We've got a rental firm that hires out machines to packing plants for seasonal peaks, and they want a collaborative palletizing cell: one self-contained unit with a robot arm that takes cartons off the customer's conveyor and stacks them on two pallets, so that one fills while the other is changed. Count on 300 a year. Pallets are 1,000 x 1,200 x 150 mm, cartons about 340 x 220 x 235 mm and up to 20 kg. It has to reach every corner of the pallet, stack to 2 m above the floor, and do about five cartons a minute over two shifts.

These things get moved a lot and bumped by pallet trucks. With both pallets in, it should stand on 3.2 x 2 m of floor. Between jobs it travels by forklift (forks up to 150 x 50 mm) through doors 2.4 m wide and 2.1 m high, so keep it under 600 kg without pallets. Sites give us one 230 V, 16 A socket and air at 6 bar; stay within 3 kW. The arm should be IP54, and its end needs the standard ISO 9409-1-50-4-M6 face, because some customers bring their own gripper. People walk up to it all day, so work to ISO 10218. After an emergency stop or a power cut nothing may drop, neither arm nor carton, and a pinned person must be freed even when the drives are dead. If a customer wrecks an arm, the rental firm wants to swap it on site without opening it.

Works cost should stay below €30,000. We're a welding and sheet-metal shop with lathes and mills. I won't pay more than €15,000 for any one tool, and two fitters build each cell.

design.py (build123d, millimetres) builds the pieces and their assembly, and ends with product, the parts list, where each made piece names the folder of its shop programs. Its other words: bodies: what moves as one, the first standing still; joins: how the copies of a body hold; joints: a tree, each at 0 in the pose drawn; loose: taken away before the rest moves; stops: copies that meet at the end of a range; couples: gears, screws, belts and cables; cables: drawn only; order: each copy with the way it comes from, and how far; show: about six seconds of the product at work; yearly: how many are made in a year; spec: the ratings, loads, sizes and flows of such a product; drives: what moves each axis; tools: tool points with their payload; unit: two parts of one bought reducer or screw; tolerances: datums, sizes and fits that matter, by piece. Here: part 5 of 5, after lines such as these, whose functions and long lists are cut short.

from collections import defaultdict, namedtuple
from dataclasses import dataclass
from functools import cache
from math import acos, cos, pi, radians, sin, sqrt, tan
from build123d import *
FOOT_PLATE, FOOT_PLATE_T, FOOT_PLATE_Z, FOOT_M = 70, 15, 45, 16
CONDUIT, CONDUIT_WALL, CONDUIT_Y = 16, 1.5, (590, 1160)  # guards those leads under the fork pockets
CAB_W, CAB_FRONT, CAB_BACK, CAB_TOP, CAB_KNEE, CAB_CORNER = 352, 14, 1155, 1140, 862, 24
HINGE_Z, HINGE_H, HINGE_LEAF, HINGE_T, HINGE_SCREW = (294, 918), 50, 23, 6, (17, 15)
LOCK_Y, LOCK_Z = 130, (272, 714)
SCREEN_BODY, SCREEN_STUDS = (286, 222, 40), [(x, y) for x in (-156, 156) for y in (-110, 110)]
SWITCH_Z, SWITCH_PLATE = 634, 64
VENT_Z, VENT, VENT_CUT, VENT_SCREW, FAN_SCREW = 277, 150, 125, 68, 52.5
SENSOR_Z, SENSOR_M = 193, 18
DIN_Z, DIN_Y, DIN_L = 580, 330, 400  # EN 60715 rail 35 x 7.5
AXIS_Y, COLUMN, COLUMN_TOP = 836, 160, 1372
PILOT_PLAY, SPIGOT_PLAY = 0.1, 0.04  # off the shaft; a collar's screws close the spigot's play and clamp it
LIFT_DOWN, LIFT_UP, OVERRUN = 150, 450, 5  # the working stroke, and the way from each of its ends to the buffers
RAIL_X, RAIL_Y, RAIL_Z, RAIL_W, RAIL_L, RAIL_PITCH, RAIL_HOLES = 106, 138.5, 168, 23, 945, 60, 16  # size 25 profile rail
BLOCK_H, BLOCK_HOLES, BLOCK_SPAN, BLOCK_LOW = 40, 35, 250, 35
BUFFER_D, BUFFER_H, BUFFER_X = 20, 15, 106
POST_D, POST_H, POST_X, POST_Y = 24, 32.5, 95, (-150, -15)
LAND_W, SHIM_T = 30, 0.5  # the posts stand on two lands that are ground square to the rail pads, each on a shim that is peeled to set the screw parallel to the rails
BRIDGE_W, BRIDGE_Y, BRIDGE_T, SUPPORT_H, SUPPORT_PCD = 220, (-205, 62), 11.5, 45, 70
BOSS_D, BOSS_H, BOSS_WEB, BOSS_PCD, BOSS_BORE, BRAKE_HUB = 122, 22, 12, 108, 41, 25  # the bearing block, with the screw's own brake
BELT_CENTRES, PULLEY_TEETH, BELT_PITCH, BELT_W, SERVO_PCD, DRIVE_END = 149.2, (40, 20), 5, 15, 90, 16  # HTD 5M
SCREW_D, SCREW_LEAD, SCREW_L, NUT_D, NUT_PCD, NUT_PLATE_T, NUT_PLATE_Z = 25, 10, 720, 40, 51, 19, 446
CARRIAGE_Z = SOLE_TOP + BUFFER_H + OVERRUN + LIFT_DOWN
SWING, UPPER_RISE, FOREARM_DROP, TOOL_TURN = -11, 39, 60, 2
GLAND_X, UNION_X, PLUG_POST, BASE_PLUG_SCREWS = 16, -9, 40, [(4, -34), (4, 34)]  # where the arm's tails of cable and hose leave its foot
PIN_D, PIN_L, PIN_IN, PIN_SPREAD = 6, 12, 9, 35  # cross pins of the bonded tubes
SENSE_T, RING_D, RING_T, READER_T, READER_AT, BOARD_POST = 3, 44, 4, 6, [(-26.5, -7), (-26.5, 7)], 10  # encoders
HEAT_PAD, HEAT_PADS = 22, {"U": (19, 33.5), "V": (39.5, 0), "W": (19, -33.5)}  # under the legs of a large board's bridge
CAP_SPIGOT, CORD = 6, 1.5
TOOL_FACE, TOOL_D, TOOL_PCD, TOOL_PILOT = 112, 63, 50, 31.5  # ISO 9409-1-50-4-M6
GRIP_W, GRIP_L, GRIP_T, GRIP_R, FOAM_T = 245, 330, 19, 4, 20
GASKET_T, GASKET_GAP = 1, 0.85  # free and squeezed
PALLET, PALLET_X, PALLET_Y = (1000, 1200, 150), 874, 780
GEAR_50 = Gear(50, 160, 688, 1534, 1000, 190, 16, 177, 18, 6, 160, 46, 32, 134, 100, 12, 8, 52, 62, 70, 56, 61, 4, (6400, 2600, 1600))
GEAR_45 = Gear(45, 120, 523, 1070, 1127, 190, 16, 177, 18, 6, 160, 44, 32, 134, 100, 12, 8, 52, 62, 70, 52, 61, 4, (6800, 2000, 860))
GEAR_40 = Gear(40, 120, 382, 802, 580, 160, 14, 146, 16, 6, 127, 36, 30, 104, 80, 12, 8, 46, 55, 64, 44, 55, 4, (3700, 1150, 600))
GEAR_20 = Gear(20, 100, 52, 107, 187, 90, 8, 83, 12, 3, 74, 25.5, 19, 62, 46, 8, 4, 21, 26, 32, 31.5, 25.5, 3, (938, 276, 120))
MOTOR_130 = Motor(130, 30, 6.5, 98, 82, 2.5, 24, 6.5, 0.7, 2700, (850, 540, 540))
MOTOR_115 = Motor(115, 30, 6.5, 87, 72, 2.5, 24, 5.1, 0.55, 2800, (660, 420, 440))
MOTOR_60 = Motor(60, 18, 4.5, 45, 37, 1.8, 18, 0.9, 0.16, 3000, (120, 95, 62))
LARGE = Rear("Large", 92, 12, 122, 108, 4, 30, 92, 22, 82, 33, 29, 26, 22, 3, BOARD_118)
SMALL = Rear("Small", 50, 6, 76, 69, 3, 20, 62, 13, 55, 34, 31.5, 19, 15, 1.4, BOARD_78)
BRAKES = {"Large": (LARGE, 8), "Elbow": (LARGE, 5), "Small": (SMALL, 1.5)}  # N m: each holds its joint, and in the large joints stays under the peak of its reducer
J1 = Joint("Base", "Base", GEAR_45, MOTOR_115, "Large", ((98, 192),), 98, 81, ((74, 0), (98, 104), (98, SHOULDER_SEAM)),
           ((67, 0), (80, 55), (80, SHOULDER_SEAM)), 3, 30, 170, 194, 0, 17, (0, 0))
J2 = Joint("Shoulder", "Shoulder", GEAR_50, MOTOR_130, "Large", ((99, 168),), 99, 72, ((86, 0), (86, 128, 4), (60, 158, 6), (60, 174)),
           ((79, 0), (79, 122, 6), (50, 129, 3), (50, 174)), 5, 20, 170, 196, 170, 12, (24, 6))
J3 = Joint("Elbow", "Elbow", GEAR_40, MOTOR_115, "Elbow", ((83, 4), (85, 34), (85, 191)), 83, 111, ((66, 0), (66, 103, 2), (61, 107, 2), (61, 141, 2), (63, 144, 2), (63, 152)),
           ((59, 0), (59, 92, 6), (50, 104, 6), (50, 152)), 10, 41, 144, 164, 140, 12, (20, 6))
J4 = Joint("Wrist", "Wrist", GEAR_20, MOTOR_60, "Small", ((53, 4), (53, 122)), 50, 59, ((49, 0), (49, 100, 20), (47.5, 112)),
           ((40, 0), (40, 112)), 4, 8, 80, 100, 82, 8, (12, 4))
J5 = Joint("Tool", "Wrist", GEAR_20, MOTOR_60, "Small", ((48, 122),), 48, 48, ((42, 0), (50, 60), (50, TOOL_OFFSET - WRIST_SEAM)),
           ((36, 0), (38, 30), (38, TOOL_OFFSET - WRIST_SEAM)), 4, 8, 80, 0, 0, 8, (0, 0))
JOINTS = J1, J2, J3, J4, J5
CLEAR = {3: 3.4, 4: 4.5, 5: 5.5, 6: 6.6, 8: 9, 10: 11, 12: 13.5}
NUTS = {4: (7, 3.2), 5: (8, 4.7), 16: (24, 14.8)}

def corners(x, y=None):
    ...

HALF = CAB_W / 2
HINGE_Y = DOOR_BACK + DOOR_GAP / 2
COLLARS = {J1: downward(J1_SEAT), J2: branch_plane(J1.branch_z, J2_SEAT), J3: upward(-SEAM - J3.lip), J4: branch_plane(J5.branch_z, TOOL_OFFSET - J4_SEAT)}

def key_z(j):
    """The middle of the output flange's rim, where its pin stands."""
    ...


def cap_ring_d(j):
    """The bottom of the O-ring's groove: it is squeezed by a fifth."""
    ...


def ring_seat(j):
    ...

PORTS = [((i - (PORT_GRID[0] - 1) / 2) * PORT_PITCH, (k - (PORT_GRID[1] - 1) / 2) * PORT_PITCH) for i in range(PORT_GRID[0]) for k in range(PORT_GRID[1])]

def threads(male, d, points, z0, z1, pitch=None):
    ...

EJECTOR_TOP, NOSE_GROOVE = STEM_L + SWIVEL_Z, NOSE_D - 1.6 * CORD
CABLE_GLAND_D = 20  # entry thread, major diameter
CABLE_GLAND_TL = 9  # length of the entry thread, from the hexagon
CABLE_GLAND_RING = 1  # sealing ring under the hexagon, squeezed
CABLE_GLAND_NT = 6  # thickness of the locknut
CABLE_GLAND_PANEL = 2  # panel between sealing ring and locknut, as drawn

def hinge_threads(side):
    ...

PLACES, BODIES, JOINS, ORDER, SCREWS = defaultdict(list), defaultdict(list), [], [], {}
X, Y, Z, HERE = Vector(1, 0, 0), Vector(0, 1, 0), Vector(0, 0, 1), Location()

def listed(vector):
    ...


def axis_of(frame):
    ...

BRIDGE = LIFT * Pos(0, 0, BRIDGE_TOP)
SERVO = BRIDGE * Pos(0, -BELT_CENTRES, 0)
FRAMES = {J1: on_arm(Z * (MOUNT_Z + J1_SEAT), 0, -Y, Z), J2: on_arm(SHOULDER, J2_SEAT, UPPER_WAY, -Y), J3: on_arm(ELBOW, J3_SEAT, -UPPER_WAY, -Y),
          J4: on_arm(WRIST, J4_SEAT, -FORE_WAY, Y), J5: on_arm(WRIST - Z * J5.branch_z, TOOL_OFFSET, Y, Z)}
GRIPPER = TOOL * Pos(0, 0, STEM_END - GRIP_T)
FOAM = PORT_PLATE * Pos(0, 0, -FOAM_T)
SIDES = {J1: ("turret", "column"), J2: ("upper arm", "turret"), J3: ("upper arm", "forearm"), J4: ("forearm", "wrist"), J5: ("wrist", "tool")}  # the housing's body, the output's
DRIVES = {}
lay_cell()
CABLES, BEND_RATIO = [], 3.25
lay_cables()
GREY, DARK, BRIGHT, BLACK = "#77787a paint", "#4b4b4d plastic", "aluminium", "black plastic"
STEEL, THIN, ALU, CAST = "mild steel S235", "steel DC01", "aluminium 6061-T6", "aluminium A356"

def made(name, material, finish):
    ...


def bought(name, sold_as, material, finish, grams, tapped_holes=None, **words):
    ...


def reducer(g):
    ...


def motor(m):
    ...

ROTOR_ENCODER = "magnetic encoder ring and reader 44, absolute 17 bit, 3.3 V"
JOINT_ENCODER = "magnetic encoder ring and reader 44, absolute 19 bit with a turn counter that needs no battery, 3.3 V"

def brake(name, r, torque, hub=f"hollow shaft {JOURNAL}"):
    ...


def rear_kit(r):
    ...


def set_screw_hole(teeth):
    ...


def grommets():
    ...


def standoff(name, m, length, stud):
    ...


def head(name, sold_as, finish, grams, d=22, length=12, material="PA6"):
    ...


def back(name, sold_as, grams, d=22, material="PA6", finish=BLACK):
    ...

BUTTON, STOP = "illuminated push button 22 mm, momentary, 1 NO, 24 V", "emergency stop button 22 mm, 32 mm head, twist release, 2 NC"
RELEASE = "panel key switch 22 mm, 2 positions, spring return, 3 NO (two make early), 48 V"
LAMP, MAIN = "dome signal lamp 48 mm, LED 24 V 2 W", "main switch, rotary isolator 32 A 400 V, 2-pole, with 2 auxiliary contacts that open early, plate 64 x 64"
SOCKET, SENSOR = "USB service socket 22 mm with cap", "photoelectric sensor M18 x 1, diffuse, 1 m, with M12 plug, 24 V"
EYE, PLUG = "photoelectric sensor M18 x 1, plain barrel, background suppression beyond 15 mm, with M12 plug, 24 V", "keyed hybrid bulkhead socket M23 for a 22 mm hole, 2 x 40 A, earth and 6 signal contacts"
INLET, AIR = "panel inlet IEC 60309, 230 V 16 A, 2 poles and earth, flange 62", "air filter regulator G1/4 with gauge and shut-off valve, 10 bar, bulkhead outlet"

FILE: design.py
LINE, GUARD = "round panel connector 22 mm with cap, 12 poles, 24 V", "round panel connector 22 mm with bridging plug, 8 poles, 24 V"
UNION, SWIVEL = "push-in bulkhead union M12 x 1 for 6 mm tube, 10 bar", "rotary union with slip ring, one air passage 10 bar and 4 circuits, 31.5 x 32, keyed socket 9 and M10 x 1"
HOSE_SWIVEL = "miniature rotary elbow on a ball bearing, 500 rpm, with mounting lug and two union nuts for 6 x 4 tube, 10 bar"
GLAND = "cable gland M20 x 1.5, cable 7 to 13 mm, nylon, IP68"
SCREEN, LOCK, HINGE = "touch screen panel 12 inch, 24 V 15 W", "quarter-turn cabinet lock 22 mm", "cabinet hinge 50 x 46, zinc, tapped M4 from behind"
GUIDE, BALL_SCREW = f"profile rail and carriage 25, standard, {RAIL_L} long, 26.5 kN", f"ball screw and nut {SCREW_D} x {SCREW_LEAD}, thread {SCREW_L} long, 29 kN"
SUPPORT, BEARING = "screw support unit FK20, paired angular contact bearings 7204 with lock nut", "ball bearing 6807-2RS, 35 x 47 x 7"
SERVO_NAME = "AC servo motor 750 W, 2.4 N m, 3000 rpm, frame 80, with 3.2 N m brake and absolute encoder"

pieces = {
    **made("Deck", STEEL, GREY),
    **made("End skirt", STEEL, GREY),
    **made("Side skirt", STEEL, GREY),
    **made("Fork tube", STEEL, GREY),
    **made("Foot plate", STEEL, GREY),
    **made("Anchor pad", STEEL, GREY),
    **made("Anchor bracket", STEEL, "#8a8b8d paint"),
    **made("Outrigger", STEEL, GREY),
    **made("Outrigger flange", STEEL, GREY),
    **made("Outrigger cap", STEEL, GREY),
    **made("Pallet stop", STEEL, GREY),
    **made("Lead conduit", STEEL, GREY),
    **made("Left side", THIN, GREY),
    **made("Right side", THIN, GREY),
    **made("Front panel", THIN, GREY),
    **made("Console", THIN, GREY),
    **made("Rear panel", THIN, GREY),
    **made("Side cover", THIN, GREY),
    **made("Door", THIN, GREY),
    **made("Door frame", THIN, GREY),
    **made("Electrical plate", "galvanised steel DX51D", "zinc steel"),
    **made("Mast sole", STEEL, GREY),
    **made("Mast", STEEL, GREY),
    **made("Mast cap", STEEL, GREY),
    **made("Rail pad", STEEL, GREY),
    **made("Bridge post", "free-cutting steel 11SMnPb30", "zinc steel"),
    **made("Drive bridge", STEEL, "zinc steel"),
    **made("Bearing block", ALU, BRIGHT),
    **made("Carriage plate", ALU, BRIGHT),
    **made("Nut plate", ALU, BRIGHT),
    **made("Screw sleeve", "aluminium 6063-T6", BRIGHT),
    **made("Column", "aluminium 6063-T6", BRIGHT),
    **made("Column lid", "aluminium 5052-H32", BRIGHT),
    **made("Socket bracket", "galvanised steel DX51D", "zinc steel"),
    **made("Column head", ALU, BRIGHT),
    **made("Adapter plate", "structural steel S355", GREY),
    **made("Arm foot", ALU, GREY),
    **made("Earth cover", "PA12", "#77787a plastic"),
    **made("Base housing", CAST, GREY),
    **made("Shoulder housing", CAST, GREY),
    **made("Elbow housing", CAST, GREY),
    **made("Wrist housing", CAST, GREY),
    **made("Tool housing", CAST, GREY),
    **made("Forearm elbow", CAST, GREY),
    **made("Upper arm tube", ALU, GREY),
    **made("Forearm tube", ALU, GREY),
    **made("Base cap", ALU, GREY),
    **made("Shoulder cap", ALU, GREY),
    **made("Elbow cap", ALU, GREY),
    **made("Wrist cap", ALU, GREY),
    **made("Tool cap", ALU, GREY),
    **made("Shoulder output flange", "aluminium 7075-T6", BRIGHT),
    **made("Elbow output flange", "aluminium 7075-T6", BRIGHT),
    **made("Wrist output flange", "aluminium 7075-T6", BRIGHT),
    **made("Tool flange", "aluminium 7075-T6", GREY),
    **made("Torque tube", "stainless steel 304", "stainless steel"),
    **made("Base output shaft", "stainless steel 304", "stainless steel"),
    **made("Shoulder output shaft", "stainless steel 304", "stainless steel"),
    **made("Elbow output shaft", "stainless steel 304", "stainless steel"),
    **made("Wrist output shaft", "stainless steel 304", "stainless steel"),
    **made("Base rotor shaft", "steel C45", "blackened steel"),
    **made("Shoulder rotor shaft", "steel C45", "blackened steel"),
    **made("Elbow rotor shaft", "steel C45", "blackened steel"),
    **made("Wrist rotor shaft", "steel C45", "blackened steel"),
    **made("Base seam band", "rubber EPDM", "#727375 rubber"),
    **made("Shoulder seam band", "rubber EPDM", "#727375 rubber"),
    **made("Elbow seam band", "rubber EPDM", "#727375 rubber"),
    **made("Wrist seam band", "rubber EPDM", "#727375 rubber"),
    **made("Connector plate", "galvanised steel DX51D", "zinc steel"),
    **made("Belt guard", "galvanised steel DX51D", "zinc steel"),
    **made("Stem head", "stainless steel 304", "stainless steel"),
    **made("Stem tube", "stainless steel 304", "stainless steel"),
    **made("Stem foot", "stainless steel 304", "stainless steel"),
    **made("Vacuum body", ALU, BRIGHT),
    **made("Gasket", "rubber NBR", "black rubber"),
    **made("Port plate", "aluminium 5052-H32", BRIGHT),
    **made("Foam pad", "foam", "black foam"),
    **rear_kit(LARGE),
    **rear_kit(SMALL),
    **{name: entry for size, (rear, torque) in BRAKES.items() for name, entry in brake(size, rear, torque).items()},
    **brake("Screw", LARGE, 5, f"bore {DRIVE_END} with keyway"),
    **standoff("Small standoff", SMALL.screw, SMALL.post, 12),
    **standoff("Connector standoff", 4, PLUG_POST, 8),
    **bought("Heat pad", f"soft thermal gap pad {HEAT_PAD} x {HEAT_PAD} x {BOARD_POST}, 6 W/mK, insulating", "silicone", "pink rubber", 15),
    **reducer(GEAR_50),
    **reducer(GEAR_45),
    **reducer(GEAR_40),
    **reducer(GEAR_20),
    **motor(MOTOR_130),
    **motor(MOTOR_115),
    **motor(MOTOR_60),
    **bought("Bearing inner ring", BEARING, "bearing steel", "bright steel", 10),
    **bought("Bearing outer ring", BEARING, "bearing steel", "bright steel", 19),
    **bought("Motor encoder reader", ROTOR_ENCODER, "PBT", BLACK, 4, threads(False, 3, READER_AT, READER_T, 0)),
    **bought("Output encoder reader", JOINT_ENCODER, "PBT", BLACK, 4),
    **{f"Cap seal {j.cap_bore}": {"bought": f"ORING {int(cap_ring_d(j))}x{CORD}"} for j in JOINTS},
    **bought("Ejector", "in-line multistage vacuum ejector with dust screen, CAN vacuum sensor 48 V, plug-in nose 12 and supply pipe M10 x 1, 6 bar, 170 l/min, -70 kPa", "aluminium", "black anodised", 70,
             threads(True, 10, [(0, 0)], EJECTOR_TOP, EJECTOR_TOP + 8, 1)),
    **{"Nose seal": {"bought": f"ORING {int(NOSE_GROOVE)}x{CORD}"}},
    **bought("Rotary union", SWIVEL, "aluminium", BRIGHT, 55, threads(False, 10, [(0, 0)], 0, 10, 1)),
    **bought("Rotary union spindle", SWIVEL, "stainless steel", "stainless steel", 25),
    **bought("Guide rail", GUIDE, "bearing steel", "ground steel", 3030),
    **bought("Guide block", GUIDE, "bearing steel", "ground steel", 510, threads(False, 6, corners(BLOCK_HOLES / 2), BLOCK_H, BLOCK_H - 8)),
    **bought("Ball screw", BALL_SCREW, "bearing steel", "bright steel", 2750, threads(True, SCREW_D, [(0, 0)], SUPPORT_H, SUPPORT_H + SCREW_L, SCREW_LEAD) + threads(True, 20, [(0, 0)], 0, -BOSS_WEB, 1)),
    **bought("Ball nut", BALL_SCREW, "bearing steel", "grey steel", 572, threads(False, SCREW_D, [(0, 0)], -12, 73, SCREW_LEAD)),
    **bought("Screw support", SUPPORT, "steel", "blackened steel", 720),
    **bought("Screw support race", SUPPORT, "bearing steel", "bright steel", 240, threads(False, 20, [(0, 0)], -1, -12, 1)),
    **bought("Lift servo", SERVO_NAME, "aluminium and steel", "black paint", 2700),
    **bought("Lift servo rotor", SERVO_NAME, "steel", "bright steel", 900),
    **bought("Screw pulley", "timing pulley HTD 5M, 40 teeth, 15 mm belt, bore 16, keyway, tapped for a set screw", "aluminium", BRIGHT, 150, set_screw_hole(PULLEY_TEETH[0])),
    **bought("Servo pulley", "timing pulley HTD 5M, 20 teeth, 15 mm belt, bore 16, keyway, tapped for a set screw", "steel", "blackened steel", 85, set_screw_hole(PULLEY_TEETH[1])),
    **bought("Key", "parallel key DIN 6885 5 x 5 x 16", "steel C45", "bright steel", 3),
    **bought("Lift belt", "timing belt HTD 5M, 5 mm pitch, 15 wide, endless, 450 long, 90 teeth", "rubber", "black rubber", 23),
    **bought("Buffer", f"polyurethane buffer {BUFFER_D} x {BUFFER_H}, 95 Shore A, with stud M6", "TPU", "black rubber", 12, threads(True, 6, [(0, 0)], 0, -10)),
    **bought("End switch", "inductive proximity switch M12 x 1 with lock nut, 4 mm on all metals, 24 V", "brass", "nickel", 30, threads(True, 12, [(0, 0)], 0, -14, 1)),
    **bought("Cable clamp", "strain relief clamp 20 for chain-rated cable and hose", "PA6", BLACK, 15),
    **bought("Base connector", PLUG, "zinc", "nickel", 60, threads(True, 22, [(0, 0)], 0, -12, 1.5) + threads(True, 23, [(0, 0)], 3, 13, 1)),
    **bought("Arm plug", "keyed hybrid cable plug M23 with coupling nut, 2 x 40 A, earth and 6 signal contacts", "zinc", "nickel", 90, threads(False, 23, [(0, 0)], 4, 13, 1)),
    **bought("Cable gland body", GLAND, "pa6", "light grey plastic", 6.5, threads(True, CABLE_GLAND_D, [(0, 0)], CABLE_GLAND_RING, CABLE_GLAND_RING - CABLE_GLAND_TL, 1.5)),
    **bought("Cable gland seal", GLAND, "rubber", "black rubber", 2.1),
    **bought("Cable gland dome nut", GLAND, "pa6", "light grey plastic", 4.2),
    **bought("Cable gland locknut", GLAND, "pa6", "light grey plastic", 2.0, threads(False, CABLE_GLAND_D, [(0, 0)], -CABLE_GLAND_PANEL, -CABLE_GLAND_PANEL - CABLE_GLAND_NT, 1.5)),
    **back("Connector nut", PLUG, 10, material="brass", finish="nickel"),
    **head("Hose union", UNION, "nickel", 15, 12, material="brass"),
    **back("Hose union nut", UNION, 6, 12, "brass", "nickel"),
    **bought("Earth lug", "crimp ring lug for the earth wire, eye 4.3, barrel 4.6", "copper", "tin", 1),
    **bought("Lock washer", "spring lock washer M4, DIN 127 B, 4.1 x 7.6 x 0.9", "spring steel", "zinc steel", 0.2),
    **grommets(),
    **bought("Conduit bush", f"rubber end grommet for {CONDUIT} x {CONDUIT} x {CONDUIT_WALL} tube, bore 10", "rubber", "black rubber", 1.5),
    **bought("Hose elbow", "banjo elbow M5 with union nut for 6 x 4 tube, 10 bar", "brass", "nickel", 7, threads(True, 5, [(0, 0)], 0, -5)),
    **bought("Hose swivel", HOSE_SWIVEL, "brass", "nickel", 8),
    **bought("Hose swivel stem", HOSE_SWIVEL, "stainless steel", "stainless steel", 3),
    **bought("Post shim", f"laminated shim washer {CLEAR[8]} x {POST_D}, peeled to {SHIM_T} in layers of 0.05", "stainless steel", "stainless steel", 1.5),
    **bought("Earth stud", "weld stud ISO 13918 PT M4 x 10", "steel", "copper", 1, threads(True, 4, [(0, 0)], 0.8, 10)),
    **{"Set screw with thread lock": {"bought": "ISO4026 M4x5"}, "Washer M5": {"bought": "ISO7089 M5"}},
    **bought("Levelling foot", "levelling foot M16 x 85, base 60, 800 kg", "steel", "zinc steel", 230, threads(True, FOOT_M, [(0, 0)], 27, 112)),
    **head("Button bezel", BUTTON, "chrome", 14, material="zinc"),
    **bought("Start lens", BUTTON, "PC", "#9fd060 plastic", 1),
    **bought("Reset lens", BUTTON, "PC", "#e8e060 plastic", 1),
    **bought("Halt lens", BUTTON, "PC", "#d02838 plastic", 1),
    **head("Release key switch", RELEASE, "chrome", 45, material="zinc"),
    **back("Release contacts", RELEASE, 40),
    **back("Button contacts", BUTTON, 28),
    **head("Stop button", STOP, "#e01818 plastic", 23),
    **back("Stop contacts", STOP, 32),
    **head("Service socket", SOCKET, "#68686a plastic", 15),
    **back("Socket nut", SOCKET, 3),
    **head("Lamp base", LAMP, BLACK, 35),
    **bought("Lamp dome", LAMP, "PC", "clear", 8),
    **back("Lamp nut", LAMP, 3),
    **head("Main switch plate", MAIN, "#f0d010 plastic", 25),
    **bought("Main switch knob", MAIN, "PA6", "#d81414 plastic", 28),
    **back("Main switch body", MAIN, 150),
    **head("Bay sensor", SENSOR, BLACK, 25, SENSOR_M, 42),
    **back("Bay sensor nut", SENSOR, 2, SENSOR_M),
    **head("Pallet sensor", EYE, BLACK, 25, SENSOR_M, 42),
    **back("Pallet sensor nut", EYE, 2, SENSOR_M),
    **bought("Power inlet", INLET, "PA6", "#2860b0 plastic", 95),
    **head("Line socket", LINE, "nickel", 35, material="zinc"),
    **back("Line socket nut", LINE, 10, material="brass", finish="nickel"),
    **head("Guard socket", GUARD, "nickel", 35, material="zinc"),
    **back("Guard socket nut", GUARD, 10, material="brass", finish="nickel"),
    **head("Filter regulator", AIR, "light grey paint", 320, material="aluminium"),
    **back("Regulator nut", AIR, 8, material="brass", finish="nickel"),
    **bought("Touch screen", SCREEN, "aluminium", "#58585b paint", 2100, threads(True, 4, SCREEN_STUDS, 0, -10)),
    **bought("Screen glass", SCREEN, "glass", "#4e4c50 plastic", 170),
    **bought("Filter grille", "louvred filter grille 150 x 150 with mat, IP54", "ABS V0", DARK, 160, threads(False, 4, corners(VENT_SCREW), 0, 9) + threads(False, 4, corners(FAN_SCREW), -12, -1)),
    **bought("Fan", "fan 120 x 25, 24 V 4 W", "PBT", BLACK, 160),
    **bought("Frame leaf", HINGE, "zinc", "chrome", 50, threads(False, 4, hinge_threads(1), 0, HINGE_T)),
    **bought("Door leaf", HINGE, "zinc", "chrome", 42, threads(False, 4, hinge_threads(-1), 0, HINGE_T)),
    **head("Lock case", LOCK, "chrome", 35, 22, 16, "zinc"),
    **bought("Lock spindle", LOCK, "zinc", "chrome", 18),
    **back("Lock nut", LOCK, 8, material="steel", finish="zinc steel"),
    **bought("Lock tongue", LOCK, "steel", "zinc steel", 22),
    **bought("Plate spacer", "hexagon standoff M6 x 15, tapped through", "steel", "zinc steel", 7, threads(False, 6, [(0, 0)], 0, 15)),
    **bought("Arm controller", "robot controller, fanless industrial computer with CAN and safe I/O, 24 V 40 W", "aluminium", "dark grey paint", 2600),
    **bought("Lift servo drive", "AC servo drive 750 W, 230 V, with two-channel safe torque off and safe brake output", "PC-ABS V0", "light grey plastic", 1200),
    **bought("Arm supply", "fan-cooled power supply 230 V to 48 V 50 A, 2400 W, 75 A for 4 s, with regeneration clamp", "aluminium", BRIGHT, 4000),
    **bought("Mains filter", "mains filter 230 V 16 A", "steel", "zinc steel", 480),
    **bought("Braking resistor", "aluminium-cased braking resistor 2 ohm 200 W with thermal cut-out", "aluminium", BRIGHT, 420),
    **bought("Vacuum valve", "3/2 solenoid valve G1/4, bistable, 24 V 3 W", "aluminium", BRIGHT, 200),
    **bought("Mounting rail", f"top-hat rail EN 60715 35 x 7.5, {DIN_L} long", "steel", "zinc steel", 140),
    **bought("Breaker", "circuit breaker 2-pole C16, 230 V, rail clip", "PA6 V0", "white plastic", 220),
    **bought("Arm breaker", "electronic DC circuit breaker 30 A with soft start, trips in 10 ms at 65 A, 60 V, rail clip", "PA6 V0", "white plastic", 120),
    **bought("Logic fuse", "twin fuse terminal with two fuses 1 A slow, 60 V, rail clip", "PA6 V0", "grey plastic", 35),
    **bought("Contactor", "DC contactor 60 V 63 A with mirror contact, coil 24 V, rail clip", "PA6 V0", "grey plastic", 480),
    **bought("Safety relay", "two-channel safety relay 24 V with reset and contacts delayed by 0.5 s, rail clip", "PA6 V0", "yellow plastic", 200),
    **bought("Control supply", "power supply 230 V to 24 V 5 A, 120 W, rail clip", "aluminium", BRIGHT, 600),
    **bought("Terminal row", "terminal blocks 2.5 and 10 mm2, two-tier, 22 ways with earth terminals, rail clip", "PA6 V0", "grey plastic", 190),
    **{"Clinch nut": {"bought": "CLINCH M4"}, "Cross pin": {"bought": f"ISO2338 {PIN_D}x{PIN_L}"}, "Foot dowel": {"bought": "ISO2338 8x20"}, "Tool dowel": {"bought": "ISO2338 6x12"}},
    **{f"Nut M{m}": {"bought": f"ISO4032 M{m}"} for m in NUTS},
    **bought("Pallet", "plastic pallet 1200 x 1000 on three runners", "HDPE", "#1c1c1e plastic", 16000, prop=True),
    **bought("Lower carton", "filled carton 343 x 221 x 234", "card", "#c9a572 paint", 8000, prop=True),
    **bought("Upper carton", "filled carton 296 x 257 x 234", "card", "#c9a572 paint", 8000, prop=True),
    **{name: {"bought": f"{standard} M{m}x{length}"} for name, (standard, m, length) in SCREWS.items()},
}

JOINT_NAMES = {J1: "base", J2: "shoulder", J3: "elbow", J4: "wrist pitch", J5: "tool turn"}
SIDEWAYS = axis_of(FRAMES[J2])
BEND, WRIST_BEND = -FOREARM_DROP - UPPER_RISE, FOREARM_DROP - 90
# parent, child, axis, range from the pose, rated and peak torque, speed
# Rated lies within the reducer's life rating: with the payload plumb at full reach the shoulder holds about 680 N m and the elbow 250.
# The shoulder's peak lies within the tilting moment of the base's bearing. The base's two limits point to the console, between the pallets.
# Each range is the joint's own: the controller also keeps the links off each other and off the cabinet
AXES = {J1: ("column", "turret", Z, [-90 - SWING, 270 - SWING], 380, 800, 120), J2: ("turret", "upper arm", SIDEWAYS, [-90 - UPPER_RISE, 270 - UPPER_RISE], 685, 1100, 100),
        J3: ("upper arm", "forearm", SIDEWAYS, [-160 - BEND, 160 - BEND], 380, 600, 140), J4: ("forearm", "wrist", SIDEWAYS, [-180 - WRIST_BEND, 180 - WRIST_BEND], 52, 107, 180),
        J5: ("wrist", "tool", Z, [-360, 360], 52, 107, 180)}


def hinge(name, on, moves, point, axis, **words):
    return {"name": name, "type": "hinge", "on": on, "moves": moves, "at": listed(point), "axis": listed(axis), **words}


def pose(lift, base, shoulder, elbow, turn, seconds):
    """A move that keeps the gripper level."""
    return {"move": {"lift": lift, "base": base, "shoulder": shoulder, "elbow": elbow, "wrist pitch": -shoulder - elbow, "tool turn": turn}, "seconds": seconds}


def fits():
    """The sizes that are held closer than their process usually holds them: each collar and its spigot, and the seats of the output encoders' rings, whose bores are H7."""
    close = lambda point, size: {"features": [{"at": listed(point), "size": size}]}
    collars = {J2: "Base housing", J3: "Forearm elbow", J4: "Tool housing"}
    return {**{name: close(COLLARS[j].from_local_coords((-j.spigot / 2, 0, key_z(j))), [0, 0.05]) for j, name in collars.items()},
            **{f"{j.name} output flange": close(Vector((SPIGOT_PLAY - j.spigot) / 2, 0, key_z(j)), "js7") for j in collars},
            **{f"{j.kit} output shaft": close(Vector(ring_seat(j), 0, j.tube_end - RING_T / 2), "js7") for j in (J1, J2, J3, J4)}}


LOCKS_OPEN = {"lock 1": 90, "lock 2": 90}

product = {
    "name": "Collaborative palletizing robot cell with lifting column",
    "yearly": 300,
    "pieces": pieces,
    "bodies": {"frame": BODIES["frame"], **BODIES},
    "joins": JOINS,
    "joints": [
        {"name": "lift", "type": "slide", "on": "frame", "moves": "column", "at": [0, AXIS_Y, CARRIAGE_Z], "axis": [0, 0, 1], "range": [-LIFT_DOWN - OVERRUN, LIFT_UP + OVERRUN]},
        *[hinge(JOINT_NAMES[j], on, moves, FRAMES[j].position, axis, range=span) for j, (on, moves, axis, span, *_) in AXES.items()],
        *[hinge(f"{j.name.lower()} rotor", SIDES[j][0], f"{j.name.lower()} rotor", FRAMES[j].position, AXES[j][2]) for j in JOINTS],
        hinge("lift screw", "frame", "screw", BRIDGE.position, Z),
        hinge("lift servo", "frame", "servo", SERVO.position, Z),
        hinge("main switch", "frame", "main switch", (0, CAB_FRONT, SWITCH_Z), Y, range=[-90, 0], holds_by=["Main switch knob-1", "Main switch plate-1"]),  # its detent lies inside the bought switch
        hinge("door", "frame", "door", (-HALF - HINGE_T, HINGE_Y, HINGE_Z[0]), -Z, range=[0, 110], after=LOCKS_OPEN, holds_by="hand"),  # shut, its two locks hold it
        *[hinge(f"lock {i + 1}", "door", f"lock {i + 1}", (-HALF, LOCK_Y, z), X, range=[0, 90], holds_by=[f"Lock tongue-{i + 1}", "Door frame-1"]) for i, z in enumerate(LOCK_Z)],
        *[{"name": side, "type": "slide", "on": "frame", "moves": side, "at": [s * PALLET_X, PALLET_Y, 0], "axis": [0, -1, 0], "range": [0, 1500], "loose": True} for side, s in (("left pallet", -1), ("right pallet", 1))],
    ],
    "stops": [{"joint": "lift", "at": -LIFT_DOWN - OVERRUN, "between": ["Carriage plate-1", "Buffer-1"]}, {"joint": "lift", "at": LIFT_UP + OVERRUN, "between": ["Carriage plate-1", "Buffer-3"]},
              {"joint": "door", "at": 0, "between": ["Door-1", "Door frame-1"]},
              {"joint": "left pallet", "at": 0, "between": ["Pallet-1", "Outrigger cap-2"]}, {"joint": "right pallet", "at": 0, "between": ["Pallet-2", "Outrigger cap-5"]}],
    "couples": [
        *[{"follows": f"{j.name.lower()} rotor", "drive": JOINT_NAMES[j], "ratio": j.gear.ratio * (1 if j in (J1, J2) else -1), "between": list(DRIVES[j][2:]), "unit": True} for j in JOINTS],
        {"follows": "lift screw", "drive": "lift", "ratio": -360 / SCREW_LEAD, "between": ["Ball screw-1", "Ball nut-1"], "unit": True},
        {"follows": "lift servo", "drive": "lift screw", "between": ["Servo pulley-1", "Screw pulley-1"], "belt": "Lift belt-1"},
    ],
    "drives": [{"joint": "lift", "by": ["Lift servo-1", "Lift servo rotor-1"], "rated": 2500, "peak": 4000, "speed": 100, "brake": True},
               *[{"joint": JOINT_NAMES[j], "by": list(DRIVES[j][:2]), "rated": rated, "peak": peak, "speed": speed, "brake": True} for j, (*_, rated, peak, speed) in AXES.items()]],
    "tools": [{"on": "Foam pad-1", "at": listed(FOAM.position), "payload_kg": 20}],
    # 230 V 16 A: inlet, main switch, C16 breaker, filter; from there to the 24 V supply, the 48 V supply and the lift's drive (2.5 mm2).
    # Earth (green-yellow): inlet, terminal row; from there to the plate, the deck, the cabinet and, in the trunk cable, the arm's foot. Door and side cover have leads of their own.
    # 48 V 50 A (75 A for 4 s) from the arm supply, its braking resistor beside it: both contactors in series, the electronic breaker, terminal row, trunk cable (6 mm2), base connector, the arm's tail,
    # then from board to board (red and black, 4 mm2 ETFE). The controller keeps the arm to 30 A lasting and 45 A peak; a 15 A fuse on each small board guards its plugs.
    # 48 V through the two logic fuses, ahead of the contactors: one feeds the boards' 12 V and 3.3 V and the stop channels, so that the encoders stay alive; the other the brakes.
    # 24 V 5 A from the control supply: controller, safety relay, screen, lamps, buttons, sensors, valve, fan, and the lift's two brakes.
    # Base, shoulder and elbow: motor (orange, 4 mm2) on a large board's bridge, 32 A lasting and 49 A peak; plugs of 50 A for the motor, 30 A lasting and 60 A peak for the supply.
    # Wrist and tool: motor (orange, 0.75 mm2) on a small board's bridge, 5 A lasting and 9 A peak; plugs of 15 A.
    # Each joint: brake (grey) between the brake feed and its board's switch, pulsed to 24 V and held at 12; both absolute encoders (grey) and the winding's thermistor (white) on its inputs.
    # Violet, six cores through every board: CAN, stop channel A (the gate drivers' enable), stop channel B (their supply), logic feed and brake feed.
    # Vacuum sensor, through the slip ring's four circuits: CAN and logic feed (violet), and its return (black, 0.25 mm2) to the minus of the tool's board.
    # Lift: motor with brake (orange), encoder (light grey), both end switches and the screw's own brake (orange) on the servo drive, which drops both brakes if the belt's load falls away.
    # Stop button, the main switch's auxiliary contacts, and a scanner or the line's stop on the guard socket: two channels to the safety relay. The drives brake at once; after 0.5 s the relay opens both stop channels, the brake feed,
    # both contactors and the lift's safe torque off, so that all brakes fall in whatever the processors do. The bistable valve keeps the vacuum.
    # To free a person, the stop is reset and the arm is raised, or guided by hand, with its motors bearing its weight.
    # Without drive power, the release key, fed through the mirror contacts of both open contactors, first restores both stop channels: with their inputs pulled low, the gate drivers
    # turn on the three low-side switches and short each motor. Only its last contact, wired behind those two, feeds the brakes, and only the joint chosen on the screen is let go.
    # Shorted, the shoulder's motor drags with 0.49 N m s and the elbow's with 0.3: under full load they creep at 3 degrees a second, 85 mm/s at the wrist, and their brakes
    # fall in again after 1 degree of sinking for each turn of the key. The lift's brakes stay shut.
    # Start, reset and halt buttons, pallet sensors, bay sensors (they report a pallet change, and guard nobody), lamps, valve, and on the line socket the conveyor's carton sensor
    # and handshake: the controller's inputs and outputs. Fan: terminal row.
    # Air (blue, soft polyurethane 6 x 4, least bend radius 15), 6 bar: filter regulator, valve, unions in the column and the foot, along the axis of four hollow shafts
    # with a swivel over each board, elbow, torque tube, rotary union, ejector.
    # Cables of several cores are drawn as one line; the plugs on their ends, and the ties that hold each bundle to its board, are left out
    "cables": CABLES,
    "tolerances": {**fits(), "together": [["Shoulder housing", "Upper arm tube"], ["Elbow housing", "Upper arm tube"], ["Forearm elbow", "Forearm tube"], ["Wrist housing", "Forearm tube"]]},
    "order": ORDER,  # cables are threaded and plugged as each link goes on
    "show": [pose(0, 101, 0, 0, -9, 1.2), pose(-80, 101, -18, 6, -9, 0.8), pose(320, 101, 12, -6, -9, 1.2), pose(320, 185, 4, 0, -95, 1), pose(-60, 185, -26, 8, -95, 1.2), pose(0, 185, 10, 0, -95, 0.6), pose(0, 0, 0, 0, 0, 1.6)],
    "spec": {"grams": 490000, "volts": 230, "watts": 3000,
             "ip": 54,  # of the arm; the cabinet is vented and open round the column
             "mates": [["Tool flange-1", f"PCD {TOOL_PCD}"]],
             "flows": [{"of": "air", "bar": 0.7, "in": listed((GRIPPER * Pos(*PORTS[0], -GASKET_GAP / 2)).position), "out": listed((GRIPPER * Pos(0, 0, GRIP_T + 20)).position), "bore": 6}]},
}
